We sell pool gear, and owners keep asking for a cleaner they can plug on and forget. I want the head of a suction pool cleaner: it sits on the end of the hose to the filter pump and finds its own way over the floor, living off that suction alone. Count on 75 to 100 L/min at up to 0.35 bar. Our hose ends in a 32 mm push-fit cuff. An 8 by 4 m floor should be clean after three hours a day. That means sand, silt and bits of leaf; the skimmer gets the whole leaves. Floors are often coved, drain covers stand up to 25 mm proud, and it has to get itself out of corners. The hose mustn't wind up or tip it over.

It lives in chlorine, sun and grit. People drag it out by the hose, so allow for 150 N, or grab whatever sticks out, and they drop it flat on the paving from 1 m. Whatever wears should last a season, and the owner must be able to change it without tools. No lead. Keep it under 2 kg dry and inside a 600 x 500 x 400 mm carton. It's in full view all summer, so it shouldn't look like plumbing, and our label should be readable from the poolside.

We'll make 30,000 a year and I'd like parts and assembly at about €20. We're an injection moulder with a saw, a small lathe and hand assembly. We have no unscrewing moulds.

The designer's answer:

## What the suction has to do

All drive comes from the water. At 100 L/min and 0.35 bar there is at most 1.67 L/s x 35 kPa = 58 W.

| Case | Figure |
|---|---|
| Hose tugged or pushed on | 150 N along the tube |
| Lifted by whatever sticks out | 1.7 kg, about 17 N, plus some water |
| Dropped 1 m, stopped in about 3.7 mm | about 270 times gravity on average; 400 N on 150 g of ballast. A springy foot peaks at about twice that |
| Wear, at about five beats a second | 5 x 3 h x 3,600 x 180 days = 10 million a season |

## Choosing how it moves

| Choice | Options | Outcome |
|---|---|---|
| Drive | Turbine and gears | Power enough, but shafts and gears run in sand, and add pieces to pay for |
| | Rigid flap on a pin | Few pieces, but the pin takes 10 million knocks in grit |
| | **Soft tube that shuts and opens** | One moulding with no hinge, cheap to replace |
| Base | Rigid plate | On a cove of 1 m radius, a 372 mm plate stands 186²/2,000 = 17 mm off at its middle |
| | **Soft disc** | Bends to the floor |
| Hose swivel | Plain collar | 15 N x 0.2 x 23 mm = 70 N·mm of drag, more with grit |
| | **Ball race** | Rolls, so less twist stays in the hose |

Each time the valve shuts, suction on the 23 mm bore pulls with 35 kPa x 415 mm² = 15 N. The tube leans 45°, so about 10 N acts forward and 10 N upward. The head weighs an estimated 2.3 N under water, so the disc can let go for that instant and step the way the tube leans.

## Floor to hose

The disc is a 3 mm sheet, 372 mm across, with its rim on the floor. Inside the rim it arches up to 6.5 mm at the hub, and twelve ribs keep the arch from being sucked flat. Thirty-four rim fins widen it to about 440 mm. Their undersides slope up to about 30 mm, to climb drain covers.

| Passage | Area |
|---|---|
| Disc holes, 18 of 9 mm and 6 of 6 mm | 1,315 mm² |
| Foot slots | about 1,200 mm² |
| Valve mouth, 30 mm | 707 mm² |
| Inner tube, 23 mm | 415 mm² |

Apart from the valve's moving waist, the inner tube is the narrowest, at 4 m/s for 100 L/min, so the flow isn't throttled before the valve.

## The pulsing valve

The diaphragm is 150 mm long. Its waist is moulded as a 38.6 x 6 mm slot with round folds. Hose suction reaches the chamber round it through the gap between inner and outer tube, 116 mm² at its narrowest, and pulls the waist open to about 16 mm. Fast water then lowers the pressure inside, and it shuts again.

A sliding seal between a fixed chamber and a turning hose would wear and leak that suction away. So the whole valve unit turns with the hose, and both chamber ends have still O-rings. It runs in the body on two journals about 170 mm apart, which take the hose's side pull.

## Where 150 N goes

- **Outer tube:** the pull passes through sixteen 4 mm balls, 9.4 N each, into the nut. The tube's 2.6 mm flange bends at about 7 MPa, the nut's 2.4 mm lip at about 5.5 MPa, and the 1.9 mm wall that carries the lip at 9 MPa at most.
- **Inner tube:** three claws sit 0.5 mm deep in its groove, on about 16 mm², which gives 9 MPa. The outer tube's bore stops them spreading. The diaphragm carries hardly any of this.

## Staying upright, turning away

A 150 g steel block sits under the nut, against the hose's lift. A foam float of 68 cm³ sits behind and about 50 mm higher, so the pair rights the head. Steel replaces the barred lead; it is welded into a pocket, as 304 can pit in chlorinated water.

The head turns on its disc. Friction is about 2.3 N x 0.5 x 58 mm = 67 N·mm, and the hose pulls at 240 mm, so 0.3 N sideways is enough before suction adds to it.

A loose wheel, 315 mm across, stands about 85 mm ahead of the disc's fins. It meets the wall before the disc does and should roll along it, though the hose over the inner tube reaches about 10 mm further ahead.

## The body in a drop

The 400 N acts 161 mm ahead of the tube's section at its inner shoulder: 64 N·m over 5,300 mm³ is 12 MPa. The deck under the tube is worse off. It is 4.5 mm thick with a 2 mm root blend, and two 3 mm keels brace the tube on the flange. I estimate 20 to 41 MPa there and 32 to 40 in the ballast holder, against 44 for ASA.

That counts the ballast alone. The wheel, about 55 g and as far ahead, adds 0.055 x 9.81 x 270 = 146 N, which takes the deck's 41 MPa to 56, and tubes, nut and shroud add more. At the foot's peak all this doubles: 112 MPa in the deck, up to 80 in the holder, and 12 x 546/400 x 2 = 33 in the tube's section before the rest is added. Before release for tooling, tube, deck, root blend, keels and ballast holder must be made stronger, sized for that peak and all that hangs on the tube; this costs resin and some of the 0.3 kg in hand.

## Skin

Four swept fins in two screwed halves hide most of the body and carry the float and label. The walls are mostly 2.1 mm. The two middle fins are single skins, open beneath, which saves resin and leaves no closed hollow.

## Pieces and how they are made

At 30,000 a year every moulded shape earns its own tool, nineteen in all.

| Pieces | Material | Process and what it asks |
|---|---|---|
| Disc, foot | TPU, 80 Shore A | Moulded; soft enough to stretch into place |
| Body | ASA | Moulded; halves form the outside thread, cores draw along the tube |
| Shroud halves, weight lid, float dome | ASA | Moulded, drafted; the lid is welded on |
| Float core | Closed-cell foam | Moulded |
| Diaphragm | TPE, about 35 Shore A | Moulded; strips off two cores |
| Cartridge, outer tube, deflector, two cage rings | PP | Moulded; tapered bores, cage pegs heat-staked |
| Inlet plate, locating and retaining rings, washer, wheel collar | Acetal | Moulded |
| Nut | Acetal | Moulded plain, thread turned, as there is no unscrewing mould |
| Inner tube | PP | Extruded pipe, sawn and grooved; no long core to pay for |
| Ballast | Stainless 304 | Sawn from bar and tumbled |

Bought: acetal balls, two EPDM O-rings, seven 316 screws, foam pad and vinyl label. There are no cables; the customer's hose pushes on to a 40 mm seat tapering from 32 mm.

## Assembly and a new diaphragm

1. Weld the ballast in; close the shroud round body and float; fit the label.
2. Stretch the foot on the body and the disc on the foot.
3. Build the valve unit, slide it in on its washer, add the balls and screw on the nut.
4. Slide on the wheel and snap its collar over it.

To change the diaphragm, undo the nut by hand, draw the unit out, pull off the outer tube and push the inner tube down out of its claws. Plate, diaphragm and tube then leave by the cartridge's lower end.

## Against the brief

| Target | Verdict |
|---|---|
| 75 to 100 L/min, up to 0.35 bar | Passages sized for it; pulsing to be tested |
| 32 mm cuff | Met in size: the seat widens from 32 to 33.4 mm over 40 mm, so the cuff wedges on. Its grip is to be tested |
| 8 x 4 m in 3 h | To be tested. At an estimated 10 mm a beat, one pass takes 32 m² / (0.37 m x 3 m/min) = 29 min, leaving time for a random path |
| Coves, 25 mm covers, corners | To be tested |
| Hose neither winds up nor tips it | To be tested in a tank |
| 150 N | Tubes and swivel hold a straight pull by calculation: about 9 MPa at most, against some 30 for PP and 60 for acetal. A sideways drag puts 150 N x 295 mm = 44 N·m on the body's inner shoulder, which the stronger body must be sized for too. It is to be tested, and so is the foot, a soft snap fit, with the disc jammed |
| Grabbed by whatever sticks out | To be tested on wheel, fins and disc |
| 1 m drop | Not met as drawn: the deck's root and the ballast holder yield by the sums above, and small spots in the other root blends may yield too. To be tested once the body is put right |
| One season's wear | To be tested |
| Tool-free change | No step needs a tool for the diaphragm. Disc and foot wear too; whether an owner's hands can stretch them off and on is to be tested. Loosening the nut with wet hands is to be tested, as the ballast holder stands 2.5 mm from it and fingers don't close right round it |
| No lead | Met: the ballast is steel, and no piece is of a leaded alloy |
| Under 2 kg | 1.7 kg by estimate as drawn; to be weighed with the stronger body |
| Carton 600 x 500 x 400 mm | Met: about 534 x 440 x 340 mm |
| Looks, label | Fins cover most of the body, but the hose tube and nut stay in view. The label, about 57 x 39 mm, is on the top fin, but still blank in the model: the lettering has to be drawn. Reading it from the poolside is to be tested |
| Sun, chlorine | To be tested; the grades are stabilised, and acetal is the first to soak-test |
| €20 | Not costed; served by the one-piece valve, pipe, sawn bar and open fins. Resin, machine time, bought pieces and labour must be added up before tools are ordered |
| Your own machines | Open: ultrasonic welding, heat-staking, tumbling and foam moulding aren't among them. Each must be equipped for or sent out, as you choose |

Sand, silt and bits of leaf are still to be tested: the arch is 4.2 mm high at the outer large holes and 2.4 mm at the small ones. Thicker, stiff dirt waits until a beat lifts the disc. If bits of leaf jam there, the arch must be made higher.

design.py (build123d, millimetres) builds the pieces and their assembly, and ends with product, the parts list, where each made piece names the folder of its shop programs. Its other words: bodies: what moves as one, the first standing still; joins: how the copies of a body hold; joints: a tree, each at 0 in the pose drawn; holds_by: the pair that keeps a setting, or hand, or load; order: each copy with the way it comes from, and how far; show: about six seconds of the product at work; set: formed after fitting; comes_out: pulls right out; limbs: a latch, tab or flap that bends as part of its piece; yearly: how many are made in a year; spec: the ratings, loads, sizes and flows of such a product; lead: screwed in along its way; tools: tool points with their payload. Part 1 of 2:

FILE: design.py
"""Suction pool cleaner head with a diaphragm valve. The tube leans toward +x, and y = 0 is the plane of symmetry."""

import math
from functools import cache

from build123d import *


BASE = (Align.CENTER, Align.CENTER, Align.MIN)
DRAFT = 1  # degrees
SLOPE = math.tan(math.radians(DRAFT))
CORE_SLOPE = math.tan(math.radians(0.55))  # on long cores

# The tube's axis. A station (S_...) is a distance along it from where it crosses the disc's axis.
LEAN, AXIS_Z = 45, 26
ALONG = Vector(1, 0, 0).rotate(Axis.Y, -LEAN)
TUBE = Plane((0, 0, AXIS_Z), x_dir=ALONG.rotate(Axis.Y, 90), z_dir=ALONG)
S_SEAT = 44  # the shoulder in the body that keeps the inlet plate in
S_NUT, S_BODY_TOP, S_NUT_TOP = 211, 229, 243
S_WHEEL_FLANGE, S_WHEEL_RIM = 268, 273
S_OUTER_TIP, S_INNER_TIP = 359, 431

# Disc
DISC_R, DISC_T = 186, 3
RAMP_H, RIM_LAND = 6.5, 2  # the sheet lies on the floor with its rim, and arches over the dirt toward the hub
RIBS, RIB_T, RIB_END_R, RIB_TURN = 12, 2.4, 150, 20  # they keep the arch from being sucked flat
SPRUE_PAD_R, SPRUE_PAD_D = 92, 6  # on the first rib
HUB_BASE_R, HUB_TOP_R, HUB_H, HUB_WALL = 86, 79, 20, 4.5
DISC_BORE_R, DISC_COLLAR_Z = 55.7, 9.5
TEETH, TOOTH_T, TOOTH_DRAFT, TOOTH_ROUND = 34, 7, 2.5, 1.5
TOOTH_BELLY = [(178, -3), (206, 11), (221.5, 31)]  # (radius, height) on the leading edge's arc
TOOTH_BACK = [(217, 34.5), (193, 18.5), (154, -3)]  # the same on the upper edge
DISC_TURN = 225
HOLE_D, SMALL_HOLE_D = 9, 6
HOLE_RINGS = [(145, 12, 28), (122, 6, 12)]  # radius, count, first angle
SMALL_HOLE_R, SMALL_HOLE_TEETH = 164, (-2, 0, 2, 15, 17, 19)  # each lies midway between this tooth and the next
DIMPLE_W, DIMPLE_DEPTH, DIMPLES = 1.4, 1.2, 3 * TEETH
DIMPLE_RINGS = (92, 97, 103, 110, 118, 128, 138, 147, 154, 161)

# Foot
FOOT_R, FOOT_WALL_R, FOOT_BAND_Z, FOOT_H = 74, 70, 26, 35
LOBES, LOBE_ARC, FOOT_TURN = 5, 42, 13
FOOT_BORE_R, FOOT_NECK_R, FOOT_LIP_R, DISC_PLAY = 49.5, 55, 60, 0.5
SOLE_SLOTS, SLOT_W, REAR_SLOT_W, SLOT_DEPTH = 8, 22, 32, RAMP_H
FLANGE_R, FLANGE_Z, FLANGE_T = 66, 26.5, 3  # the body's flange
FOOT_GRIP, GRIP_ARC = 2, 24  # a lip behind each lobe reaches over that flange
FOOT_STRETCH = 0.4  # the foot's seat is smaller than that flange by this on the radius
FOOT_KEY_W, FOOT_KEY_DEPTH = 12, 3.5  # a key in the seat and a notch in the flange, on +y, keep the wide slot at the rear

# Main body
BODY_WALL, BODY_BORE_R, THROAT_R = 2.5, 25.3, 24  # the bore at its shoulder
DECK_R, DECK_Z, DECK_TOP = 58, 32.5, 37.5
DECK_T, ROOT_R = 4.5, 2  # the deck and its blend into the tube bear the whole head's bending
BEVEL_X, BEVEL_R, BEVEL_H = 26, (26, 12), 11.5  # a cone bevels the throat's front lip, and cores out the corner between deck and tube
NECK_R, STOP_R, STOP_T = 30.3, 33.8, 3  # the tube thickens toward the flange that the nut is screwed against
THREAD_R, THREAD_PITCH, THREAD_DEPTH, THREAD_CREST, THREAD_FLANK, THREAD_TURNS = 31.25, 4, 1.85, 0.8, 30, 3
S_THREAD, THREAD_PLAY = S_NUT + 3.7, 0.35  # at crest and root, for shrinkage and sand
KEY_T, KEY_ROOT_R, KEY_H, KEY_S = 3, 1, 58, (62, 102, 128, 170)  # the shroud's key: its height over the axis, and its corners' stations
KEEL_ROUND = 8  # the front keel's hollow edge
KEELS = [[(-62.5, 29), (20, 29), (32, 102), (-62.5, 31)], [(64, 29), (61, 35), (68, 57), (40, 29)]]  # (x, z); as thick as the key, they brace the tube on the flange behind and in front
HOLDER_S, HOLDER_OFF, HOLDER_L, HOLDER_H, HOLDER_W, HOLDER_ROUND = 220, 52, 40, 31, 36, 8
BRACE_S, BRACE_W, BRACE_T, S_STRUT = (201.8, 209.2), 28, 3, 178  # two ribs, a strut and a web tie the weight holder to the tube
SADDLE_ARC = 100  # the upper rib spreads over this much of the nut's stop
WEIGHT_L, WEIGHT_H, WEIGHT_W, WEIGHT_ROUND = 32, 23, 26.8, 5  # 150 g, with which the head sinks and stays on its disc
PAD_L, PAD_W, PAD_T = 25, 20, 6  # squeezed by 30 % between lid and weight
LID_T, LID_STEP, DIRECTOR_H = 2.5, 1.9, 0.4  # the energy director is a 90 degree ridge all round the lid

# Shroud. A fin's rows follow its edge from tip to front: x, z, half width, crown.
WALL, EDGE_T, EDGE_ROUND, TIP_BOW, CORNER_R = 2.1, 6, 1.7, 6, 3
FINS = [
    [(-19, 165, 27, 2), (-1, 177, 37, 3), (19, 185, 45, 6), (43, 189.5, 51, 8), (70, 190.5, 54, 10), (96, 189, 55, 14), (118, 185.5, 54, 30), (148, 177.5, 51.5, 44)],
    [(-51, 117.5, 30, 2), (-37, 128.5, 40, 3), (-19, 139.5, 49, 4), (1, 148.5, 55, 5), (24, 157, 59, 6), (51, 163.5, 62, 6), (82, 167, 62, 6), (115, 167.5, 60, 6), (149, 163.5, 56, 6)],
    [(-62, 63, 31, 2), (-46, 76, 42, 3), (-27, 88, 51, 4), (-5, 99, 57, 5), (20, 109.5, 62, 6), (49, 119, 63, 6), (82, 127, 62, 6), (114, 135, 60, 6), (146, 142, 56, 6)],
    [(-43, 41.5, 45, 2), (-22, 42, 61, 2), (3, 49.5, 68, 3), (30, 63, 66, 5), (60, 77.5, 62, 6), (90, 91, 57.5, 6), (119, 103.5, 53, 6), (147, 115.5, 49, 6)],
]
# The middle fins and the top one's tail are single skins with a turned-down edge, open beneath. Their ribs tie them to what stands below.
FIN_WALLS, TAIL_END_X, SHUT_OFF = (WALL, 2.6, 2.6, WALL), 7, math.tan(math.radians(3))
TIES = [(1, -26, 13), (1, 15, 13), (1, 53, 13), (1, 122, 31), (2, -31, 24), (2, -3, 27), (2, 30, 32), (2, 132, 25)]  # fin, x, half width of the wall below
TIE_T, GUSSET_T, GUSSET_L, GUSSET_H = 1.4, 2.6, 18, 16
PAST = 2  # lofts run this far beyond the seam before they are split
LAP, LAP_PLAY = 1.8, 0.1  # all along the seam, the inner half of the right wall reaches into the left one
S_HOOD, HOOD_END_X, HOOD_ROUND, HOOD_FLARE = S_NUT - 0.5, 134, 4, 0.5
S_COLLAR, SHROUD_PLAY = (160, 192), 0.3
KEEL_SLOT_W = KEY_T + 4 * SHROUD_PLAY  # the body's keels pass through the floors
S_CRUSH = (58, 165, 172)  # crush ribs in the bed, which the screws draw on to the tube
FLOOR_Z, BOOT_TOP = 36.2, 126
BOOT_PLANS = ([(-58, 0), (-55, 27), (-47, 31), (-44, 41), (-20, 53), (38, 26), (42, 0)],
              [(-49, 0), (-45, 13), (3, 21), (19, 31), (34, 32), (59, 17), (63, 0)])  # (x, half width) at the floor and at the top
BELLY = [(-12, 56, 37.5, 46), (12, 64, 37.5, 54), (42, 61, 38, 69), (72, 55, 43, 83), (98, 50, 52, 94), (119, 46, 66, 103)]  # x, half width, bottom, top
BELLY_ROUND = 5
SPINE_W = 13  # half width of the webs between the fins
SPINES = [[(12, 96), (8, 150), (9, 184), (24, 190), (45, 186), (107, 190), (132, 170), (40, 80)],
          [(80, 58), (108, 101), (141, 114), (143, 86), (124, 50), (102, 36.2), (80, 39)],
          [(22, 128), (-25, 111), (-41, 126), (0, 151), (22, 157)]]  # (x, z)
VENT_D, VENT_OFF = 6, 43  # air leaves the hood over the nut
BELLY_VENT, BELLY_DRAIN = (143.5, 119), (96, 38)  # (x, z) of its highest and its lowest place
KEY_SCREWS = [(39, 135), (68, 151)]  # (x, z); they clamp the body's key between the halves
HEEL_SCREW, HEEL_W, HEEL_CORE_D = (-42, 64), 28, 5  # in the boot, which is wider than the webs; its boss is cored from outside
SCREWS_AT = [*KEY_SCREWS, (20, 174), (-16, 125), (132, 91), (101, 48), HEEL_SCREW]
SCREW_D, SCREW_L, SCREW_HEAD_D, SCREW_HEAD_H, SCREW_Y = 3.5, 16, 6.6, 2.9, 6
PILOT_D, BOSS_D, SPIGOT_D, SPIGOT_Y, WELL_D, CLEAR_D = 2.8, 8.6, 7, 3.1, 7.6, 3.9

# Float
FLOAT_X, FLOAT_Z = 73, 184
DOME_A, DOME_B, DOME_H, DOME_WALL, DOME_BLEND = 41, 28, 34, 1.8, 12
DOME_LIP, DOME_LIP_T, LEDGE_X = 1.5, 2, (42, 96)  # a ledge in each half holds the lip down between these places
LABEL_AT, LABEL_T, LABEL_TILT = (3, 185.5), 0.25, 28
LABEL_TOP, LABEL_SIDE = 17.5, [(13, 27.5), (1, 28.5), (-11, 24), (-19, 11), (-21, 0)]  # a shield: (along, half width) from its corner to its foot

# Cartridge. With the diaphragm and both tubes it is one sealed unit, which turns in the body: that is the hose's swivel.
FIT, RUN = 0.15, 0.25  # radial play of pieces that are pushed together, and of those that turn or slide far
CARTRIDGE_WALL, CARTRIDGE_FLANGE_R, CARTRIDGE_FLANGE_T = 1.8, 29.2, 4
RELIEF = 0.85  # it clears the bore by this between its two journals, the plate's rim and a land under the flange
SEAT_PLAY, WASHER_T = 0.8, 1.4  # its flange rests on the thrust washer, so its far end stays off the body's shoulder
PLATE_RIM_T, PLATE_H, PLATE_BORE_R, PLATE_RIBS, PLATE_GLAND_Z = 2.5, 11, 18, 8, 4.5
TUBE_ORING_BORE, PLATE_ORING_BORE, ORING_CORD, GLAND_DEPTH, GLAND_W = 50, 42, 2, 1.6, 2.7  # squeezed by a fifth
PLUG_L, PLUG_WALL, PLUG_PLAY, SOCKET_STEP = 22, 2, 0.1, 0.9  # the outer tube's plug, in a socket of the cartridge
LOCATOR_T, LOCATOR_BORE_R, LOCATOR_HOLES, LOCATOR_HOLE_D, LOCATOR_HOLE_R = 3.5, 14.2, 6, 5.5, 20.2  # the inner tube's locating ring
FINGERS, FINGER_ROOT_R, FINGER_SLOT, CLAW_H, CLAW_LEAD, LOCATOR_GRIP = 3, 16.2, 14, 3.5, 0.3, 0.5  # its spring fingers, whose claws lie in the tube's groove
GATE_FLAT = 0.6  # on the rims of the inlet plate and the locating ring, so that the gate's stub stays clear of the bore
S_PLATE = S_SEAT + SEAT_PLAY
S_CARTRIDGE = S_PLATE + PLATE_RIM_T
S_OUTER = S_BODY_TOP + WASHER_T + CARTRIDGE_FLANGE_T
S_LOCATOR = S_OUTER - PLUG_L - FIT - LOCATOR_T
S_CLAW = S_OUTER + 1  # just above the cartridge's mouth

# Diaphragm, 150 x 44, of 35 Shore A, drawn as moulded. Rows of its passage: length along it, half width, half height, radius of the folds.
DIAPHRAGM_L, DIAPHRAGM_W, SKIN = 150, 44, 2.2
MOUTH_R, MOUTH_FLANGE_R, MOUTH_FLANGE_T = 15, 22, 6
PASSAGE = [(20, MOUTH_R, MOUTH_R, MOUTH_R), (40, 17, 10.5, 9), (64, 18.5, 6, 5.2), (88, 19.3, 3, 2.8), (98, 19.3, 3, 2.8), (113, 16, 7.5, 6.5), (128, 11.5, 11.5, 11.5)]
CUFF_R, CUFF_STRETCH, RING_Z, RING_L, RING_T, RING_R = 17, 0.6, 139, 5, 2, 15.2
LIP_RIBS, LIP_RIB_PITCH, LIP_RIB_T = 5, 5.5, 2.2
WAIST_OPEN = 16  # the waist's height when suction has pulled it open
S_DIAPHRAGM = S_PLATE - MOUTH_FLANGE_T

# Tubes and swivel
INNER_D, INNER_WALL, INNER_CHAMFER = 26, 1.5, 0.8  # it stands out of the outer tube and reaches into the hose; its chamfer spreads the locating ring's claws
S_INNER = S_DIAPHRAGM + PASSAGE[-1][0] + 2
GROOVE_Z, GROOVE_W, GROOVE_DEPTH = 10, 3, 0.4  # takes the bead in the diaphragm's cuff
HOSE_D, HOSE_TAPER_L = 32, 40  # seat for a 32 mm push-fit hose cuff, 1 degree a side
OUTER_BORE_R, GUIDES, GUIDE_L = 14.4, 3, 16  # ribs in its end centre the inner tube
SWIVEL_FLANGE_R, SWIVEL_FLANGE_T, SWIVEL_PLAY = 27, 2.6, 0.4
BALL_D, BALLS, BALL_CIRCLE_R, CAGE_W, CAGE_T = 4, 16, 23, 7, 1.3
RACE_R, RACE_DEPTH = 2.2, 0.4  # the balls' grooves in the tube's flange and the nut's lip
PEG_D, PEG_HOLE_D, PEG_HEAD_D = 1.8, 2, 3
S_BALLS = S_OUTER + SWIVEL_FLANGE_T - RACE_DEPTH + BALL_D / 2
S_NUT_LIP = S_BALLS + BALL_D / 2 - RACE_DEPTH + SWIVEL_PLAY

# Nut
NUT_R, NUT_GRIP_L, NUT_RING_R, NUT_RING_L, NUT_GROOVE_R = 34, 25.5, 32.5, 4, 31.5
NOTCHES, NOTCH_W, NOTCH_DEPTH, NOTCH_L = 16, 4, 0.8, (14, 8)
NUT_THREAD_L, NUT_RELIEF_L = 14.5, 6
NUT_ROOT_R, NUT_BORE_R = THREAD_R + THREAD_PLAY, THREAD_R - THREAD_DEPTH + THREAD_PLAY
NUT_THREAD_Z = S_THREAD - S_NUT + THREAD_PLAY * math.tan(math.radians(THREAD_FLANK)) - 0.02

# Deflector
WHEEL_R, RIM_W, RIM_H = 155, 4.8, 6.4
WHEEL_FLANGE_R, WHEEL_FLANGE_T, SLEEVE_R, WHEEL_WALL = 43, 3, 27.3, 2.2
SPOKES, SPOKE_W, SPOKE_H, SPOKE_DIP, WHEEL_TURN = 3, 4.6, 7, 5, 30.5
WHEEL_PLAY = 0.4
S_WHEEL = S_NUT_TOP + WHEEL_PLAY
S_CLIP = S_WHEEL_FLANGE + WHEEL_FLANGE_T + WHEEL_PLAY
CLIP_H, CLIP_WALL, CLIP_ROOM = 6, 2, 1.1  # the collar over the deflector
BARB, BARB_H, LUG_ARC, LUG_CREST_Z = 0.6, 2, 40, 1.3  # its groove and lugs


def on_tube(station, turn=0):
    return TUBE.location * Location((0, 0, station), (0, 0, turn))


def bore_r(station):
    """The body's bore, which opens toward the nut."""
    return BODY_BORE_R + (station - S_SEAT) * CORE_SLOPE


def tube_r(station):
    """The body's outside, between its deck and the nut's stop."""
    low = BODY_BORE_R + BODY_WALL
    return low + (NECK_R - low) * (station - S_SEAT) / (S_NUT - STOP_T - S_SEAT)


def outline(points, plane=Plane.XZ, radius=0, corners=None):
    """A closed polygon on the plane; the radius rounds all its corners, or those whose numbers are listed."""
    with BuildSketch(plane) as sketch:
        with BuildLine():
            Polyline(*points, close=True)
        make_face()
        if radius:
            chosen = points if corners is None else [points[k] for k in corners]
            fillet([sketch.vertices().sort_by_distance((*p, 0))[0] for p in chosen], radius)
    return sketch.sketch


def inset(points, by):
    """The polygon with each side moved inward."""
    corners = [Vector(*p) for p in points]
    sides = [(b - a).normalized() for a, b in zip(corners, corners[1:] + corners[:1])]
    hand = math.copysign(1, sum(a.cross(b).Z for a, b in zip(corners, corners[1:] + corners[:1])))
    normals = [Vector(-s.Y, s.X) * hand for s in sides]
    moved = [c + (m + n) * (by / (1 + m.dot(n))) for c, m, n in zip(corners, normals[-1:] + normals[:-1], normals)]
    return [(p.X, p.Y) for p in moved]


def oval(a, b, plane):
    with BuildSketch(plane) as sketch:
        Circle(a) if a == b else Ellipse(a, b)
    return sketch.sketch


def pad(length, height, radius, plane):
    with BuildSketch(plane) as sketch:
        RectangleRounded(length, height, radius)
    return sketch.sketch


# ---------------------------------------------------------------- disc and foot

def disc_tooth():
    """One rim fin, along +x."""
    with BuildPart() as tooth:
        with BuildSketch(Plane.XZ) as side:
            with BuildLine():
                ThreePointArc(*TOOTH_BELLY)
                Line(TOOTH_BELLY[-1], TOOTH_BACK[0])
                ThreePointArc(*TOOTH_BACK)
                Line(TOOTH_BACK[-1], TOOTH_BELLY[0])
            make_face()
            fillet(side.vertices().sort_by(Axis.Y)[-2:], 2)
        extrude(amount=TOOTH_T, both=True)
        top = TOOTH_BACK[0][1] + 1
        half = TOOTH_T / 2 - top * math.tan(math.radians(TOOTH_DRAFT))
        extrude(outline([(-TOOTH_T / 2, 0), (TOOTH_T / 2, 0), (half, top), (-half, top)], Plane.YZ), 2 * DISC_R, both=True, mode=Mode.INTERSECT)
        fillet([e for e in tooth.edges() if abs(e.center().Y) > 1 and e.center().Z > DISC_T], TOOTH_ROUND)
    return tooth.part


def ramp_z(r):
    """The sheet's underside: an arc that is level at the hub and meets the floor just inside the rim."""
    radius = ((DISC_R - RIM_LAND - HUB_BASE_R) ** 2 + RAMP_H ** 2) / (2 * RAMP_H)
    return RAMP_H - radius + math.sqrt(radius ** 2 - (r - HUB_BASE_R) ** 2)


def ramp(end, lift, before, after):
    """A profile that follows that arc, lifted, from the hub out to the radius end, between two runs of straight sides."""
    arc = [(r, ramp_z(r) + lift) for r in (HUB_BASE_R, (HUB_BASE_R + end) / 2, end)]
    with BuildSketch(Plane.XZ) as profile:
        with BuildLine():
            ThreePointArc(*arc)
            Polyline(arc[-1], *after, *before, arc[0])
        make_face()
        fillet([v for v in profile.vertices() if HUB_TOP_R - 4 < v.X < HUB_BASE_R + lift - 1 or v.X > DISC_R - 1 and v.Y > 1], 1.5)
    return profile.sketch


def disc_holes():
    """Centre and diameter of each hole through the sheet."""
    rings = [(r, first + 360 * k / count, HOLE_D) for r, count, first in HOLE_RINGS for k in range(count)]
    return [(Vector(r, 0).rotate(Axis.Z, a), d) for r, a, d in rings + [(SMALL_HOLE_R, 360 * (k + 0.5) / TEETH, SMALL_HOLE_D) for k in SMALL_HOLE_TEETH]]


@cache
def disc_rib():
    """One rib under the arch, along +x. It ends in a runner's nose, which rides over the floor's joints."""
    start, top = HUB_BASE_R + 1, RAMP_H + 2
    with BuildPart() as rib:
        extrude(outline([(start, 0), (RIB_END_R, 0), (RIB_END_R + 8, ramp_z(RIB_END_R + 8) + 1), (RIB_END_R - 30, ramp_z(RIB_END_R - 30) + 1), (start - 0.5, RAMP_H + 1)]), RIB_T, both=True)
        low, high = RIB_T / 2 - top * SLOPE, RIB_T / 2
        extrude(outline([(-low, 0), (low, 0), (high, top), (-high, top)], Plane.YZ), DISC_R, mode=Mode.INTERSECT)
    return rib.part


def make_disc():
    roof, collar = HUB_H - HUB_WALL, DISC_BORE_R + HUB_WALL
    with BuildPart() as disc:
        # Sheet, raised hub and fins
        revolve(ramp(DISC_R, DISC_T, [(DISC_BORE_R + 0.15, HUB_H), (HUB_TOP_R, HUB_H)], [(DISC_R, 0), (DISC_BORE_R - 0.15, 0)]))
        with PolarLocations(0, TEETH):
            add(disc_tooth())
        # The arch beneath them; the hub is hollow, and its bore has a lead-in for the foot's lip
        revolve(ramp(DISC_R - RIM_LAND / 2, 0, [(0, DISC_COLLAR_Z + 2), (DISC_BORE_R - 1, DISC_COLLAR_Z + 2), (DISC_BORE_R + 1, DISC_COLLAR_Z), (collar, DISC_COLLAR_Z), (collar + 1, roof),
                                                (HUB_TOP_R - 2, roof), (HUB_BASE_R - 2.5, RAMP_H)], [(0, -1)]), mode=Mode.SUBTRACT)
        for k in range(RIBS):
            add(disc_rib().rotate(Axis.Z, RIB_TURN + 360 * k / RIBS))
        with PolarLocations(SPRUE_PAD_R, 1, RIB_TURN):
            Cone(SPRUE_PAD_D / 2 - 0.2, SPRUE_PAD_D / 2, RAMP_H + 1, align=BASE)
        holes = disc_holes()
        for d in (HOLE_D, SMALL_HOLE_D):
            with Locations(*[at for at, size in holes if size == d]):
                Cylinder(d / 2, 2 * HUB_H, mode=Mode.SUBTRACT)
        dots = [Vector(r, 0, ramp_z(r) + DISC_T).rotate(Axis.Z, 360 * (k + 0.5) / DIMPLES) for r in DIMPLE_RINGS for k in range(DIMPLES)]
        with Locations(*[dot for dot in dots if all((dot - at).length > d / 2 + 2.5 for at, d in holes)]):
            Wedge(2 * DIMPLE_W, 2 * DIMPLE_DEPTH, 2 * DIMPLE_W, *[DIMPLE_W] * 4, rotation=(-90, 0, 0), mode=Mode.SUBTRACT)
    return disc.part


def foot_key(play=0):
    """The key's plan on the underside of the body's flange, or with play the notch's."""
    half, tip = FOOT_KEY_W / 2 + play, FLANGE_R - FOOT_KEY_DEPTH - play
    return outline([(0.3 - half, tip), (half - 0.3, tip), (half, FLANGE_R + 1), (-half, FLANGE_R + 1)], Plane.XY.offset(FLANGE_Z), 1, corners=(0, 1))


def make_foot():
    lip, under, groove, seat = DISC_COLLAR_Z - DISC_PLAY, HUB_H + DISC_PLAY, FLANGE_Z + FLANGE_T, FLANGE_R - FOOT_STRETCH
    with BuildPart() as foot:
        # Sole, groove for the disc, flange, and the seat of the body
        revolve(outline([(FOOT_BORE_R + 2, 0), (FOOT_LIP_R - 3, 0), (FOOT_LIP_R, lip - 2), (FOOT_LIP_R, lip), (FOOT_NECK_R, lip + 0.2),
                         (FOOT_NECK_R, under - 0.3), (FOOT_R, under + 0.5), (FOOT_R - 0.8, FOOT_H), (seat + 0.2, FOOT_H), (seat, FLANGE_Z),
                         (FOOT_BORE_R + 0.5, FLANGE_Z), (FOOT_BORE_R, lip - 2)], radius=1.5, corners=(6, 7)))
        for k in range(LOBES):
            side = Plane.XZ.rotated((0, 0, 360 * k / LOBES - GRIP_ARC / 2))
            revolve(outline([(FLANGE_R + 1, groove), (FLANGE_R, groove), (FLANGE_R - FOOT_GRIP, groove + 0.2), (FLANGE_R - FOOT_GRIP, groove + 1.5), (FLANGE_R + 1, FOOT_H - 0.5)], side),
                    revolution_arc=GRIP_ARC)
        extrude(Rot(0, 0, -FOOT_TURN) * foot_key(), FLANGE_T, dir=(0, 0, 1))
        # Gaps between the lobes
        gap = 360 / LOBES - LOBE_ARC
        for k in range(LOBES):
            side = Plane.XZ.rotated((0, 0, 360 * k / LOBES + LOBE_ARC / 2))
            revolve(outline([(FOOT_R + 1, FOOT_BAND_Z - 2), (FOOT_WALL_R + 0.5, FOOT_BAND_Z), (FOOT_WALL_R - 1, FOOT_H + 1), (FOOT_R + 1, FOOT_H + 1)], side),
                    revolution_arc=gap, mode=Mode.SUBTRACT)
        # Slots that let water and dirt in under the sole; the rear one is wider
        for k in range(SOLE_SLOTS):
            half = (REAR_SLOT_W if k == SOLE_SLOTS // 2 else SLOT_W) / 2
            way = Plane.YZ.rotated((0, 0, 360 * k / SOLE_SLOTS - FOOT_TURN))
            extrude(outline([(-half - 1, -1), (half + 1, -1), (half - 1, SLOT_DEPTH), (1 - half, SLOT_DEPTH)], way), FOOT_R, dir=way.z_dir, mode=Mode.SUBTRACT)
    return foot.part


# ---------------------------------------------------------------- main body and weight

# The body is drawn along its tube, z being the station; UPRIGHT is where the floor's frame lies in it.
UPRIGHT = TUBE.location.inverse()
HOLDER = Plane((HOLDER_OFF, 0, HOLDER_S), x_dir=(0, 0, 1), z_dir=(0, 1, 0))
WEIGHT_Y, LID_Y = BODY_WALL - HOLDER_W / 2, HOLDER_W / 2 - LID_T


def thread_rib(root, crest, start, turns=THREAD_TURNS):
    """A right-hand 60 degree rib about Z, from the height start, in half turns; its foot sinks into the wall."""
    foot = root - 0.4
    half = THREAD_CREST / 2 + (crest - foot) * math.tan(math.radians(THREAD_FLANK))
    with BuildPart() as rib:
        with BuildLine() as path:
            Helix(THREAD_PITCH, THREAD_PITCH / 2, root)
        sweep(outline([(foot, -half), (crest, -THREAD_CREST / 2), (crest, THREAD_CREST / 2), (foot, half)]), path.line, is_frenet=True)
    return [Pos(0, 0, start + k * THREAD_PITCH / 2) * Rot(0, 0, 180 * k) * rib.part for k in range(round(2 * turns))]


def body_bore():
    """Throat, shoulder and cartridge bore."""
    start, top = -30, S_BODY_TOP + 0.6
    with BuildPart() as bore:
        revolve(outline([(0, start), (THROAT_R - (S_SEAT - start) * CORE_SLOPE, start), (THROAT_R, S_SEAT), (BODY_BORE_R, S_SEAT), (bore_r(top - 1), top - 1), (bore_r(top) + 1, top), (0, top)]))
    return bore.part


def inlet_cavity(reach=FLANGE_R + 10):
    """The room under the body's deck."""
    with BuildPart() as cavity:
        revolve(outline([(0, -reach), (reach, -reach), (reach, FLANGE_Z), (DECK_R + 3, FLANGE_Z), (DECK_R - 2, DECK_Z - DECK_T), (0, DECK_TOP - DECK_T)]))
        with Locations((BEVEL_X, 0, FLANGE_Z)):
            Cone(*BEVEL_R, BEVEL_H, align=BASE)
    return UPRIGHT * cavity.part


def lid_outline(plane, play=0):
    grow = LID_STEP + 0.3 + play
    return pad(WEIGHT_L + 2 * grow, WEIGHT_H + 2 * grow, WEIGHT_ROUND + grow, plane)


def weight_pocket():
    """Open toward +y, with a step for the lid."""
    with BuildPart() as pocket:
        extrude(pad(WEIGHT_L + 0.6, WEIGHT_H + 0.6, WEIGHT_ROUND, HOLDER.offset(WEIGHT_Y)), HOLDER_W, taper=-0.6)
        extrude(lid_outline(HOLDER.offset(LID_Y - DIRECTOR_H), 0.1), LID_T + 1)
    return pocket.part


def strut_line():
    """From inside the tube's wall to the holder's outer corner."""
    return Vector(BODY_BORE_R - 4, 0, S_STRUT - 5), Vector(HOLDER_OFF + HOLDER_H / 2 - HOLDER_ROUND + 1, 0, HOLDER_S - HOLDER_L / 2 + 2)


def saddle():
    """The holder's upper rib, which flares into the nut's stop."""
    wing, face = Vector(STOP_R - 0.3, 0).rotate(Axis.Z, SADDLE_ARC / 2), HOLDER_OFF - HOLDER_H / 2 + 2
    inside, half = wing.X - 6, HOLDER_W / 2 - 4
    middle = Plane(((inside + face + 2) / 2, 0, BRACE_S[1]), HOLDER.x_dir, HOLDER.z_dir)
    with BuildPart() as rib:
        extrude(pad(BRACE_T, face + 2 - inside, 1, middle), wing.Y + 1, both=True, taper=0.6)
        plan = [(wing.X - 2, -wing.Y), (wing.X, -wing.Y), (face, -half), (face, half), (wing.X, wing.Y), (wing.X - 2, wing.Y)]
        extrude(outline(plan, Plane.XY.offset(BRACE_S[1])), BRACE_T, both=True, mode=Mode.INTERSECT)
    return rib.part


@cache
def body_skin():
    """The body before it is cored."""
    root = THREAD_R - THREAD_DEPTH
    with BuildPart() as deck:
        revolve(outline([(0, FLANGE_Z - 1), (FLANGE_R - 1.8, FLANGE_Z - 1), (FLANGE_R, FLANGE_Z + 0.8), (FLANGE_R, FLANGE_Z + FLANGE_T), (DECK_R + 4, FLANGE_Z + FLANGE_T + 0.4),
                         (DECK_R, DECK_Z), (0, DECK_TOP)]))
        extrude(foot_key(FIT), 2 * FLANGE_T, both=True, mode=Mode.SUBTRACT)
    with BuildPart() as holder:
        extrude(pad(HOLDER_L, HOLDER_H, HOLDER_ROUND, HOLDER), HOLDER_W / 2, both=True, taper=0.6)
        fillet(holder.faces().sort_by(Axis.Y)[0].edges(), 4)
    with BuildPart() as skin:
        # Tube with the nut's stop and thread, on a deck whose flange the foot grips
        stop = S_NUT - STOP_T
        revolve(outline([(0, -24), (THROAT_R + BODY_WALL, -24), (tube_r(S_SEAT), S_SEAT), (NECK_R, stop), (STOP_R, stop + 0.6), (STOP_R, S_NUT), (root, S_NUT),
                         (root, S_BODY_TOP - 0.4), (root - 0.4, S_BODY_TOP), (0, S_BODY_TOP)], radius=1, corners=(3, 6)))
        add(thread_rib(root, THREAD_R, S_THREAD))
        add(UPRIGHT * deck.part)
        on_deck = lambda p: DECK_Z < p.Z < DECK_TOP and math.hypot(p.X, p.Y) < DECK_R - 5
        fillet([e for e in skin.edges().filter_by(GeomType.BSPLINE) if all(on_deck(TUBE.from_local_coords(e @ t)) for t in (0, 0.5, 1))], ROOT_R)
        # Keels and key; two of the shroud's bosses pass through the key
        for points in KEELS:
            extrude(UPRIGHT * outline(points, radius=KEEL_ROUND, corners=(1,)), KEY_T / 2, both=True)
        heights = (BODY_BORE_R, KEY_H, KEY_H, BODY_BORE_R)
        extrude(outline([(-high, station) for high, station in zip(heights, KEY_S)], radius=5, corners=(1, 2)), KEY_T / 2, both=True)
        on_flank = lambda e: all(abs(abs((e @ t).Y) - KEY_T / 2) < 0.01 for t in (0, 0.5, 1))
        fillet([e for e in skin.edges() if on_flank(e) and e.geom_type not in (GeomType.LINE, GeomType.CIRCLE)], KEY_ROOT_R)
        with Locations(*[UPRIGHT * Plane.XZ.location * Pos(x, z) for x, z in KEY_SCREWS]):
            Cylinder(SPIGOT_D / 2 + FIT, 2 * KEY_T, mode=Mode.SUBTRACT)
        # Weight holder under the nut, on two ribs, a strut and a web
        add(holder.part)
        inside, face = BODY_BORE_R - 4, HOLDER_OFF - HOLDER_H / 2
        add(saddle())
        middle = Plane(((inside + face + HOLDER_ROUND) / 2, 0, BRACE_S[0]), HOLDER.x_dir, HOLDER.z_dir)
        extrude(pad(BRACE_T, face + HOLDER_ROUND - inside, 1, middle), BRACE_W / 2, both=True, taper=DRAFT)
        foot, head = strut_line()
        middle = Plane((foot + head) / 2, x_dir=head - foot, z_dir=HOLDER.z_dir)
        extrude(pad((head - foot).length, BRACE_T, 1, middle), BRACE_W / 2, both=True, taper=DRAFT)
        web = [(foot.X + 1, foot.Z + 1), (foot.X + 1, BRACE_S[1]), (face + 1.5, BRACE_S[1]), (face + 6, BRACE_S[0]), (head.X - 2, head.Z - 1)]
        extrude(outline(web), BRACE_T / 2, both=True)
    return skin.part


def make_main_body():
    with BuildPart() as body:
        add(body_skin())
        for room in (inlet_cavity(), body_bore(), weight_pocket()):
            add(room, mode=Mode.SUBTRACT)
    return body.part


def make_weight():
    with BuildPart() as weight:
        extrude(pad(WEIGHT_L, WEIGHT_H, WEIGHT_ROUND, Plane.XY), WEIGHT_W)
    return weight.part


def make_weight_lid():
    """Drawn standing on its energy director, which the weld melts flat on the holder's ledge."""
    ridge = lambda z, spread: [lid_outline(Plane.XY.offset(z), side * spread - LID_STEP / 2 + 0.2) for side in (1, -1)]
    outer, inner = zip(ridge(0, DIRECTOR_H + 0.05), ridge(-DIRECTOR_H, 0.05))
    with BuildPart() as lid:
        loft(outer)
        loft(inner, mode=Mode.SUBTRACT)
        extrude(lid_outline(Plane.XY), LID_T)
    return lid.part


def make_weight_pad():
    """Drawn at its free thickness, midway between lid and weight."""
    with BuildPart() as sponge:
        Box(PAD_L, PAD_W, PAD_T)
    return sponge.part


# ---------------------------------------------------------------- shroud and float

def fin_plane(rows, k, back=0):
    """Square to the fin's edge at row k, or further back along it: x runs outward from the seam, y up."""
    a, b = rows[max(k - 1, 0)], rows[min(k + 1, len(rows) - 1)]
    along = Vector(b[0] - a[0], 0, b[1] - a[1]).normalized()
    return Plane(Vector(rows[k][0], 0, rows[k][1]) - along * back, x_dir=(0, -1, 0), z_dir=-along)


def fin_section(plane, half, crown, wall, floor):
    """Crowned above, drafted below. With a wall it is the hollow inside, which without a floor opens downward."""
    ridge = 6  # the crown's parabola peaks beyond the seam, so that the seam has draft too
    edge, rise = half - (1.2 if floor else 1) * wall, crown / (half + ridge) ** 2
    top = lambda y: EDGE_T / 2 + crown - rise * (y + ridge) ** 2 - wall
    bottom = lambda y: -EDGE_T / 2 + (wall - (half - y) * SLOPE if floor else -0.3 - (half - y) * SHUT_OFF)
    start, flare = -PAST - wall, HOOD_FLARE * max(crown - 8, 0)  # a high crown is a bell, which runs out into a brim
    with BuildSketch(plane) as sketch:
        with BuildLine():
            a, b, c = Vector(start, top(start)), Vector((start + edge) / 2, top(start) - rise * (start + ridge) * (edge - start)), Vector(edge, top(edge))
            brim = c - Vector(0, wall * flare / 15)  # the hollow follows the bell down, so that the wall stays even
            Bezier(a, (a + 2 * b) / 3 + Vector(flare / 2, 0), (2 * b + c) / 3 - Vector(0, flare), brim)
            Polyline(brim, (edge, bottom(edge)), (start, bottom(start)), (start, top(start)))
        make_face()
    return sketch.sketch


def even(rows, count=18):
    """Rows at even steps on a smooth curve through the given ones; a loft through uneven sections would bulge."""
    steps = [math.dist(a[:2], b[:2]) for a, b in zip(rows, rows[1:])]
    rates = [[(v - u) / h for u, v in zip(a, b)] for a, b, h in zip(rows, rows[1:], steps)]
    slopes = [rates[0], *([(p * g + q * h) / (g + h) for p, q in zip(a, b)] for a, b, h, g in zip(rates, rates[1:], steps, steps[1:])), rates[-1]]
    out = []
    for i in range(count):
        run, k = i * sum(steps) / (count - 1), 0
        while k < len(steps) - 1 and run > steps[k]:
            run, k = run - steps[k], k + 1
        t, h = run / steps[k], steps[k]
        out.append([(1 - t) ** 2 * ((1 + 2 * t) * a + t * h * p) + t * t * ((3 - 2 * t) * b + (t - 1) * h * q) for a, b, p, q in zip(rows[k], rows[k + 1], slopes[k], slopes[k + 1])])
    return out


def fin_rows(rows):
    """The rows with one more behind the tip, which the bow is cut from."""
    behind = fin_plane(rows, 0, TIP_BOW + 4).origin
    taper = (rows[1][2] - rows[0][2]) / math.dist(rows[0][:2], rows[1][:2])
    return even([(behind.X, behind.Z, rows[0][2] - taper * (TIP_BOW + 4), rows[0][3]), *rows])


@cache
def fin(number, wall=0, floor=True):
    """One side of a fin, or with a wall the hollow in it."""
    rows = FINS[number]
    long_rows, tip, front = fin_rows(rows), fin_plane(rows, 0), fin_plane(rows, len(rows) - 1)
    with BuildPart() as blade:
        loft([fin_section(fin_plane(long_rows, k), half, crown, wall, floor) for k, (_, _, half, crown) in enumerate(long_rows)])
        # Bowed tip
        half, reach = rows[0][2], rows[0][2] + 12
        bow = lambda y: TIP_BOW * (1 - ((y + 6) / (half + 6)) ** 2) - wall
        with BuildSketch(Plane(tip.origin, x_dir=tip.x_dir, z_dir=-tip.y_dir)):
            with BuildLine():
                ThreePointArc(*[(y, bow(y)) for y in (-6, half / 2, reach)])
                Polyline((reach, bow(reach)), (reach, 30), (-6, 30), (-6, bow(-6)))
            make_face()
        extrude(amount=14, both=True, mode=Mode.SUBTRACT)
        # Front end, drafted; the top fin ends in a hood round the nut
        lean = Vector(0, -SLOPE, 0)
        if number == 0:
            knee = HOOD_END_X - wall, AXIS_Z + (S_HOOD - wall - (HOOD_END_X - wall) * ALONG.X) / ALONG.Z
            nose = [(knee[0], knee[1] - 40), knee, (knee[0] - 60 * ALONG.Z, knee[1] + 60 * ALONG.X), (knee[0] + 40, knee[1] + 60), (knee[0] + 40, knee[1] - 40)]
            extrude(outline(nose, radius=HOOD_ROUND - wall, corners=(1,)), 80, dir=(-2 * SLOPE, -1, 0), both=True, mode=Mode.SUBTRACT)
        elif floor:
            split(bisect_by=Plane(front.origin + front.z_dir * (1 + wall), z_dir=lean - front.z_dir), keep=Keep.BOTTOM)
        if not wall:
            creases = lambda: [e for e in blade.edges() if e.center().Y < -PAST and is_crease(blade.part, e)]
            fillet([e for e in creases() if abs(e.start_point().Y - e.end_point().Y) < 1 and e.length < 2 * EDGE_T], CORNER_R)
            fillet(creases(), EDGE_ROUND)
    return blade.part


def is_crease(part, edge):
    a, b = [face.normal_at(edge @ 0.5) for face in part.faces() if any(edge.is_same(e) for e in face.edges())]
    return a.dot(b) < 0.95


def edge_z(number, x):
    """The height of that fin's edge."""
    a, b = next(pair for pair in zip(FINS[number], FINS[number][1:]) if pair[1][0] >= x)
    return a[1] + (b[1] - a[1]) * (x - a[0]) / (b[0] - a[0])


def tie(number, x):
    """A rib across the fin's underside. It stops short of the seam, where the air runs up under the crown."""
    z, near, far = edge_z(number, x), 5, 70
    thin, thick = TIE_T / 2, TIE_T / 2 + (far - near) * CORE_SLOPE
    with BuildPart() as rib:
        extrude(outline([(x - thin, -near), (x - thick, -far), (x + thick, -far), (x + thin, -near)], Plane.XY.offset(z)), 15, both=True)
    return rib.part


def gusset(number, x, half):
    """It carries that rib down to the wall below."""
    z, root, tip = edge_z(number, x), 6 - half, -half - GUSSET_L
    thick, thin = GUSSET_T / 2, GUSSET_T / 2 - (root - tip) * CORE_SLOPE
    with BuildPart() as plate:
        extrude(outline([(root, z - GUSSET_H - 4), (tip, z - EDGE_T), (tip, z), (root, z)], Plane.YZ.offset(x)), GUSSET_T, both=True)
        extrude(outline([(x - thick, root), (x - thin, tip), (x + thin, tip), (x + thick, root)], Plane.XY.offset(z)), 2 * GUSSET_H, both=True, mode=Mode.INTERSECT)
    return plate.part


def fin_hollows():
    """What the core forms in and under the fins."""
    hollows = [fin(3, WALL)]
    for number in (1, 2):
        hollows.append(fin(number, FIN_WALLS[number], False) - [tie(n, x) for n, x, _ in TIES if n == number])
    # A bulkhead parts the top fin's open tail from the hood
    bulkhead = lambda way: Plane((TAIL_END_X + way * TIE_T / 2, 0, 0), z_dir=(way, SLOPE, 0))
    return hollows + [fin(0, WALL, False).split(bulkhead(-1)), fin(0, WALL).split(bulkhead(1))]


def boot(wall=0):
    """The skirt between the foot and the third fin."""
    floor = Plane((0, 0, FLOOR_Z), x_dir=(1, 0, 0), z_dir=(0, SLOPE, 1))
    sections = []
    for plan, plane in zip(BOOT_PLANS, (floor, Plane.XY.offset(BOOT_TOP))):
        points = [(plan[0][0] - 1, 8), *[(x, -y) for x, y in plan[1:-1]], (plan[-1][0] + 1, 8)]
        sections.append(outline(inset(points, wall), plane, 4 - wall, corners=(1, 3, 4, 5)))
    with BuildPart() as skirt:
        loft(sections, ruled=True)
        if wall:
            split(bisect_by=floor.offset(wall))
        edge = [(x, z + 0.4 * bool(wall)) for x, z, _, _ in fin_rows(FINS[2])]
        extrude(outline([*edge, (edge[-1][0], 200), (edge[0][0], 200)]), 80, both=True, mode=Mode.SUBTRACT)
    return skirt.part


def belly(wall=0):
    """The hull under the lowest fin."""
    sections = []
    for k, (x, half, bottom, top) in enumerate(BELLY):
        x += wall * ((k == 0) - (k == len(BELLY) - 1))
        skew = 2 * SLOPE * (2 * k / (len(BELLY) - 1) - 1)
        plane = Plane((x, 0, 0), x_dir=(-skew, -1, 0), z_dir=(-1, skew, 0))
        start, low, side = -PAST - 1 - wall, bottom + wall, half - wall
        sections.append(outline([(start, low), (side - 1, low + side * SLOPE), (side, top + 0.4 * bool(wall)), (start, top + 1 + 0.4 * bool(wall))], plane, BELLY_ROUND - wall, corners=(1,)))
    with BuildPart() as hull:
        loft(sections)
    return hull.part


def spine(points, wall=0):
    depth = SPINE_W - wall
    with BuildPart() as web:
        loft([outline(inset(points, wall + (y + PAST) * SLOPE), Plane.XZ.offset(y), 6 - wall) for y in (-PAST - 0.5 - wall, depth)], ruled=True)
    return web.part


def dome_shape(grow):
    """Half an ellipsoid on z = 0."""
    with BuildPart() as dome:
        Sphere(1, arc_size1=0, align=BASE, rotation=(0, 0, 90))
        scale(by=(DOME_A + grow, DOME_B + grow, DOME_H + grow), about=(0, 0, 0))
    return dome.part


def float_pod(grow, low, high):
    """The seat of the dome's lip, or the pod round it; its floor is drafted toward the seam."""
    wide = DOME_B + DOME_LIP + grow
    with BuildPart() as pod:
        extrude(oval(DOME_A + DOME_LIP + grow, wide, Plane((FLOAT_X, 0, FLOAT_Z + low - 2))), high - low + 2)
        split(bisect_by=Plane((0, -wide, FLOAT_Z + low), z_dir=(0, SLOPE, 1)))
    return pod.part


def float_seat():
    """The lip's groove, which is open upward before and behind the ledge."""
    ledge = outline([(LEDGE_X[0] + 1, DOME_A), (LEDGE_X[0] - 1, -DOME_A), (LEDGE_X[1] + 1, -DOME_A), (LEDGE_X[1] - 1, DOME_A)], Plane.XY.offset(FLOAT_Z + DOME_LIP_T + FIT))
    with BuildPart() as seat:
        add(float_pod(FIT, 0, 3 * DOME_LIP_T))
        extrude(ledge, DOME_H, dir=(0, 0, 1), mode=Mode.SUBTRACT)
    return seat.part


def top_fin():
    """It swells up to the dome in a blend."""
    with BuildPart() as top:
        add(fin(0))
        add(Pos(FLOAT_X, 0, FLOAT_Z + 2) * dome_shape(-4))
        split(bisect_by=Plane.XZ.offset(-PAST / 2))
        inside = lambda p: ((p.X - FLOAT_X) / DOME_A) ** 2 + (p.Y / DOME_B) ** 2 < 1
        fillet([e for e in top.edges() if inside(e @ 0.5) and (e @ 0.5).Y < -0.5 and (e @ 0.5).Z > FLOAT_Z + 12 and is_crease(top.part, e)], DOME_BLEND)
    return top.part


@cache
def shroud_skin():
    """The outside of the half on the -y side."""
    first, last = S_COLLAR
    outer = lambda station: tube_r(station) + SHROUD_PLAY + WALL
    with BuildPart() as collar:
        revolve(outline([(0, first - 8), (outer(first), first), (outer(last), last), (0, last + 8)], Plane.YZ))
    with BuildPart() as skin:
        add(top_fin())
        for number in range(1, len(FINS)):
            add(fin(number))
        for piece in (boot(), belly(), *map(spine, SPINES), TUBE.location * collar.part, *[gusset(*place) for place in TIES]):
            add(piece)
        add(float_pod(FIT + WALL, -WALL, 7.5))
        split(bisect_by=Plane.XZ, keep=Keep.TOP)
    return skin.part


def body_bed():
    """The room that the body lies in: its tube, on crush ribs, its stop flange, its keels, and the holder's strut."""
    bed = lambda station: (tube_r(station) + SHROUD_PLAY, station)
    ribs = [p for s in S_CRUSH for p in (bed(s - 1), (tube_r(s) - 0.02, s - 0.3), (tube_r(s) - 0.02, s + 0.3), bed(s + 1))]
    stop, wide = S_NUT - STOP_T - 2, NUT_R + SHROUD_PLAY
    foot, head = (TUBE.from_local_coords(p) for p in strut_line())
    under = foot.Z - BRACE_T / 2 - 0.6, head.Z - BRACE_T / 2 - 0.6
    with BuildPart() as bed_room:
        revolve(TUBE.location * outline([(0, -22), bed(-22), *ribs, bed(stop), (wide, stop), (wide, S_NUT + 4), (0, S_NUT + 4)], Plane.YZ), Axis(TUBE.origin, ALONG))
        extrude(outline([(foot.X, under[0]), (head.X, under[1]), (head.X - 22, foot.Z + 26)], Plane.XZ.offset(-PAST)), BRACE_W / 2 + 0.6 + PAST, taper=DRAFT)
        for points in KEELS:
            extrude(outline(inset(points, -2 * SHROUD_PLAY), Plane.XZ.offset(-PAST)), KEEL_SLOT_W / 2 + PAST, dir=(0, -1, 0), taper=DRAFT)
    return bed_room.part


def shroud_windows():
    """The openings on the seam: the dome's, the vents and the drain."""
    with BuildPart() as windows:
        add(Pos(FLOAT_X, 0, FLOAT_Z + 0.1) * dome_shape(FIT))
        split(bisect_by=Plane.XY.offset(FLOAT_Z + DOME_H - 1), keep=Keep.BOTTOM)
        with Locations(on_tube(S_HOOD) * Pos(-VENT_OFF, 0, 0), (BELLY_DRAIN[0], 0, BELLY_DRAIN[1])):
            Cylinder(VENT_D / 2, 8, rotation=(0, 0, 90))
        with Locations((BELLY_VENT[0], 0, BELLY_VENT[1]), (TAIL_END_X, 0, edge_z(0, TAIL_END_X) + 3)):
            Cylinder(VENT_D / 3, 6, rotation=(0, 66, 90))
    return windows.solids()


@cache
def shroud_rooms():
    """What the core forms in that half: the hollows, the body's bed and the float's seat."""
    with BuildPart() as rooms:
        add(body_bed())
        for room in (*fin_hollows(), boot(WALL), belly(WALL), *[spine(points, WALL) for points in SPINES], float_seat(), *shroud_windows()):
            add(room)
    return rooms.part


@cache
def shroud_shell():
    with BuildPart() as shell:
        add(shroud_skin())
        add(shroud_rooms(), mode=Mode.SUBTRACT)
    return shell.part


def inside_mid_wall(play):
    """On the seam, all that lies inside the middle of the outer wall, less that play."""
    wall = WALL / 2 + play
    rooms = [*[fin(number, thick / 2 + play) for number, thick in enumerate(FIN_WALLS)], boot(wall), belly(wall), *[spine(points, wall) for points in SPINES]]
    return Sketch() + [section(room, Plane.XZ, mode=Mode.PRIVATE) for room in rooms]


@cache
def seam_lap():
    """The lip on the right half."""
    seam = Sketch(shroud_shell().faces().filter_by(Plane.XZ).filter_by_position(Axis.Y, -0.01, 0.01))
    with BuildPart() as lap:
        extrude([face for face in (seam & inside_mid_wall(LAP_PLAY / 2)).faces() if face.area > 2], LAP, dir=(0, 1, 0))
    return lap.solids()


@cache
def seam_rebate():
    """Its room in the left half."""
    with BuildPart() as rebate:
        extrude(inside_mid_wall(-LAP_PLAY / 2), LAP + 2 * LAP_PLAY, dir=(0, 1, 0))
    return rebate.part

def screw_features(profile):
    """A profile of (radius, y), turned about each screw's axis; it is a function of the half width of the wall there."""
    features = []
    for x, z in SCREWS_AT:
        with BuildPart() as one:
            revolve(outline(profile(HEEL_W if (x, z) == HEEL_SCREW else SPINE_W), Plane.XY), Axis.Y)
        features.append(Pos(x, 0, z) * one.part)
    return features


def bosses(profile, side):
    """The last one stands on the boot's sloping wall."""
    *upright, heel = screw_features(profile)
    room = boot(WALL / 2)
    return upright + [heel & (room if side < 0 else room.mirror(Plane.XZ))]


def pilot_bosses():
    """Their shoulders bear on the body's key. Their spigots stop just short of the sockets' floors, so that the screws close the seam."""
    shoulder, tip, floor = -KEY_T / 2, SPIGOT_Y - LAP_PLAY, WALL + 0.1 - SPINE_W
    spigot = [(BOSS_D / 2, shoulder), (SPIGOT_D / 2, shoulder), (SPIGOT_D / 2 - 0.08, tip - 0.4), (SPIGOT_D / 2 - 0.4, tip)]
    pilot = [(PILOT_D / 2 + 0.5, tip), (PILOT_D / 2 + 0.1, tip - 0.6), (PILOT_D / 2 - 0.12, floor), (0, floor)]
    return bosses(lambda half: [(0, 1 - half), (BOSS_D / 2 + half * SLOPE, 1 - half), *spigot, *pilot], -1)


def heel_core():
    with BuildPart() as pin:
        with Locations(Plane.XZ.offset(SPINE_W)), Locations(HEEL_SCREW):
            Cone(HEEL_CORE_D / 2, HEEL_CORE_D / 2 + HEEL_W * SLOPE, HEEL_W - SPINE_W + 1, align=BASE)
    return pin.part


def head_bosses():
    shoulder, wide, socket = KEY_T / 2, WELL_D / 2 + 1.8, SPIGOT_D / 2 + FIT
    return bosses(lambda half: [(0, half - 1), (wide + half * SLOPE, half - 1), (wide, shoulder), (socket + 0.3, shoulder), (socket, shoulder + 0.3), (socket, SPIGOT_Y), (0, SPIGOT_Y)], 1)


def screw_wells():
    return screw_features(lambda half: [(0, SPIGOT_Y), (CLEAR_D / 2, SPIGOT_Y), (CLEAR_D / 2 + 0.05, SCREW_Y), (WELL_D / 2, SCREW_Y), (WELL_D / 2 + (half - SCREW_Y + 1) * SLOPE, half + 1), (0, half + 1)])


def make_shroud_right():
    with BuildPart() as half:
        add(shroud_shell())
        add(seam_lap())
        add(pilot_bosses())
        add(heel_core(), mode=Mode.SUBTRACT)
    return half.part


def make_shroud_left():
    with BuildPart() as half:
        add(mirror(shroud_shell(), Plane.XZ, mode=Mode.PRIVATE))
        add(seam_rebate(), mode=Mode.SUBTRACT)
        add(head_bosses())
        add(screw_wells(), mode=Mode.SUBTRACT)
    return half.part


def make_float_dome():
    with BuildPart() as dome:
        add(dome_shape(0))
        extrude(oval(DOME_A + DOME_LIP, DOME_B + DOME_LIP, Plane.XY), DOME_LIP_T)
        add(dome_shape(-DOME_WALL), mode=Mode.SUBTRACT)
    return dome.part


def make_float_core():
    with BuildPart() as core:
        add(dome_shape(-DOME_WALL - FIT))
    return core.part


def make_label():
    """A blank vinyl label, as it lies on the top fin."""
    face_on = Plane((LABEL_AT[0], 0, LABEL_AT[1]), x_dir=Vector(1, 0, 0).rotate(Axis.Y, -LABEL_TILT), z_dir=Vector(0, 0, 1).rotate(Axis.Y, -LABEL_TILT))
    with BuildPart() as label:
        with BuildSketch(face_on.offset(-4)):
            with BuildLine():
                (corner, half), others = LABEL_SIDE[0], [(along, -half) for along, half in LABEL_SIDE[-2::-1]]
                Spline(*LABEL_SIDE, *others)
                ThreePointArc((corner, -half), (LABEL_TOP, 0), (corner, half))
            make_face()
        extrude(amount=15)
        add(Pos(face_on.z_dir * LABEL_T) * fin(0), mode=Mode.INTERSECT)
        add(fin(0), mode=Mode.SUBTRACT)
        split(bisect_by=Plane.XZ, keep=Keep.TOP)
        mirror(about=Plane.XZ)
    return label.part


def make_screw():
    """Stainless pan-head screw for plastics."""
    head = SCREW_HEAD_D / 2
    with BuildPart() as screw:
        revolve(outline([(0, -SCREW_L), (0.35, -SCREW_L), (SCREW_D / 2, 2.8 - SCREW_L), (SCREW_D / 2, 0), (head, 0), (head, SCREW_HEAD_H), (0, SCREW_HEAD_H)], radius=1.3, corners=(5,)))
        with Locations((0, 0, SCREW_HEAD_H)):
            for turn in (0, 90):
                Box(3.6, 0.8, 3, rotation=(0, 0, turn), mode=Mode.SUBTRACT)
    return screw.part


# ---------------------------------------------------------------- cartridge

def cartridge_r(station):
    """The housing's bore."""
    return bore_r(station) - RELIEF - CARTRIDGE_WALL


def socket_r(station):
    """The wider part of it, which takes the locating ring and the outer tube's plug."""
    return cartridge_r(station) + SOCKET_STEP


def make_cartridge():
    """The O-ring in its mouth seals on the outer tube's plug, and grips it, so that the two turn as one."""
    length, flange, step = S_OUTER - S_CARTRIDGE, S_OUTER - CARTRIDGE_FLANGE_T - S_CARTRIDGE, S_LOCATOR - S_CARTRIDGE
    mouth, gland, floor, land = cartridge_r(S_CARTRIDGE), socket_r(S_OUTER) - PLUG_PLAY + GLAND_DEPTH, length - GLAND_W, step - 2
    outside = lambda z, play: (bore_r(S_CARTRIDGE + z) - play, z)
    with BuildPart() as housing:
        revolve(outline([(mouth + 0.55, 0), (mouth + CARTRIDGE_WALL - 0.4, 0), outside(1.2, RELIEF), outside(land - 2, RELIEF), outside(land, RUN), outside(flange, RUN), (CARTRIDGE_FLANGE_R, flange),
                         (CARTRIDGE_FLANGE_R - 0.1, length), (gland + 0.3, length), (gland, length - 0.6), (gland, floor), (socket_r(S_OUTER - GLAND_W), floor),
                         (socket_r(S_LOCATOR), step), (cartridge_r(S_LOCATOR), step), (mouth, 1.2)]))
    return housing.part


def make_inlet_plate():
    """Suction seats its rim on the cartridge's end, where the rim is the swivel's lower journal. An O-ring seals round it, and the diaphragm's ribs seal in its bore."""
    mouth = cartridge_r(S_CARTRIDGE)
    rim, spigot, root = BODY_BORE_R - RUN, mouth - FIT, mouth - GLAND_DEPTH
    low, high = PLATE_GLAND_Z, PLATE_GLAND_Z + GLAND_W
    face, sleeve = high + 1.6, PLATE_BORE_R + 2
    with BuildPart() as plate:
        revolve(outline([(PLATE_BORE_R + 0.5, 0), (rim - 0.4, 0), (rim, 0.4), (rim, PLATE_RIM_T), (spigot, PLATE_RIM_T), (spigot, low), (root, low), (root, high), (spigot, high), (spigot, face - 0.6),
                         (spigot - 0.5, face), (sleeve + 0.1, face), (sleeve, PLATE_H), (PLATE_BORE_R + 0.1, PLATE_H), (PLATE_BORE_R, 0.5)]))
        split(bisect_by=Plane.YZ.offset(rim - GATE_FLAT), keep=Keep.BOTTOM)
        # Ribs on the inner face
        for k in range(PLATE_RIBS):
            way = Plane.XZ.rotated((0, 0, 360 * k / PLATE_RIBS))
            extrude(outline([(sleeve - 1, face - 0.5), (spigot - 0.8, face - 0.5), (spigot - 0.9, face + 0.6), (sleeve - 1, PLATE_H - 0.2)], way), 0.7, both=True)
    return plate.part


def waist_section(z, wide, high, fold):
    """Four tangent arcs: two flanks, and two round folds that bend without a notch."""
    centre = wide - fold
    flank = (centre ** 2 + high ** 2 - fold ** 2) / (2 * (high - fold)) if high > fold else high
    turn = math.atan2(flank - high, centre) if high > fold else math.pi / 3
    x, y = centre + fold * math.cos(turn), fold * math.sin(turn)
    with BuildSketch(Plane.XY.offset(z)) as sketch:
        with BuildLine():
            for way in (1, -1):
                ThreePointArc((way * x, -way * y), (way * wide, 0), (way * x, way * y))
                ThreePointArc((way * x, way * y), (0, way * high), (-way * x, way * y))
        make_face()
    return sketch.sketch


def waist(grow):
    """The diaphragm between its round ends."""
    with BuildPart() as tube:
        loft([waist_section(z, *[size + grow for size in sizes]) for z, *sizes in PASSAGE], ruled=True)
    return tube.part


def diaphragm_passage():
    inlet, (outlet, throat, _, _) = PASSAGE[0][0], PASSAGE[-1]
    seat, grip = S_INNER - S_DIAPHRAGM, INNER_D / 2 - CUFF_STRETCH
    bead = seat + GROOVE_Z
    with BuildPart() as passage:
        add(waist(0))
        revolve(outline([(0, -1), (MOUTH_R + 2, -1), (MOUTH_R + 0.2, 2), (MOUTH_R, inlet), (0, inlet)]))
        revolve(outline([(0, outlet), (throat, outlet), (throat, seat), (grip, seat), (grip, bead), (grip - GROOVE_DEPTH, bead + 0.5), (grip - GROOVE_DEPTH, bead + GROOVE_W - 0.5), (grip, bead + GROOVE_W),
                         (grip, DIAPHRAGM_L - 1), (grip + 2, DIAPHRAGM_L + 1), (0, DIAPHRAGM_L + 1)]))
    return passage.part
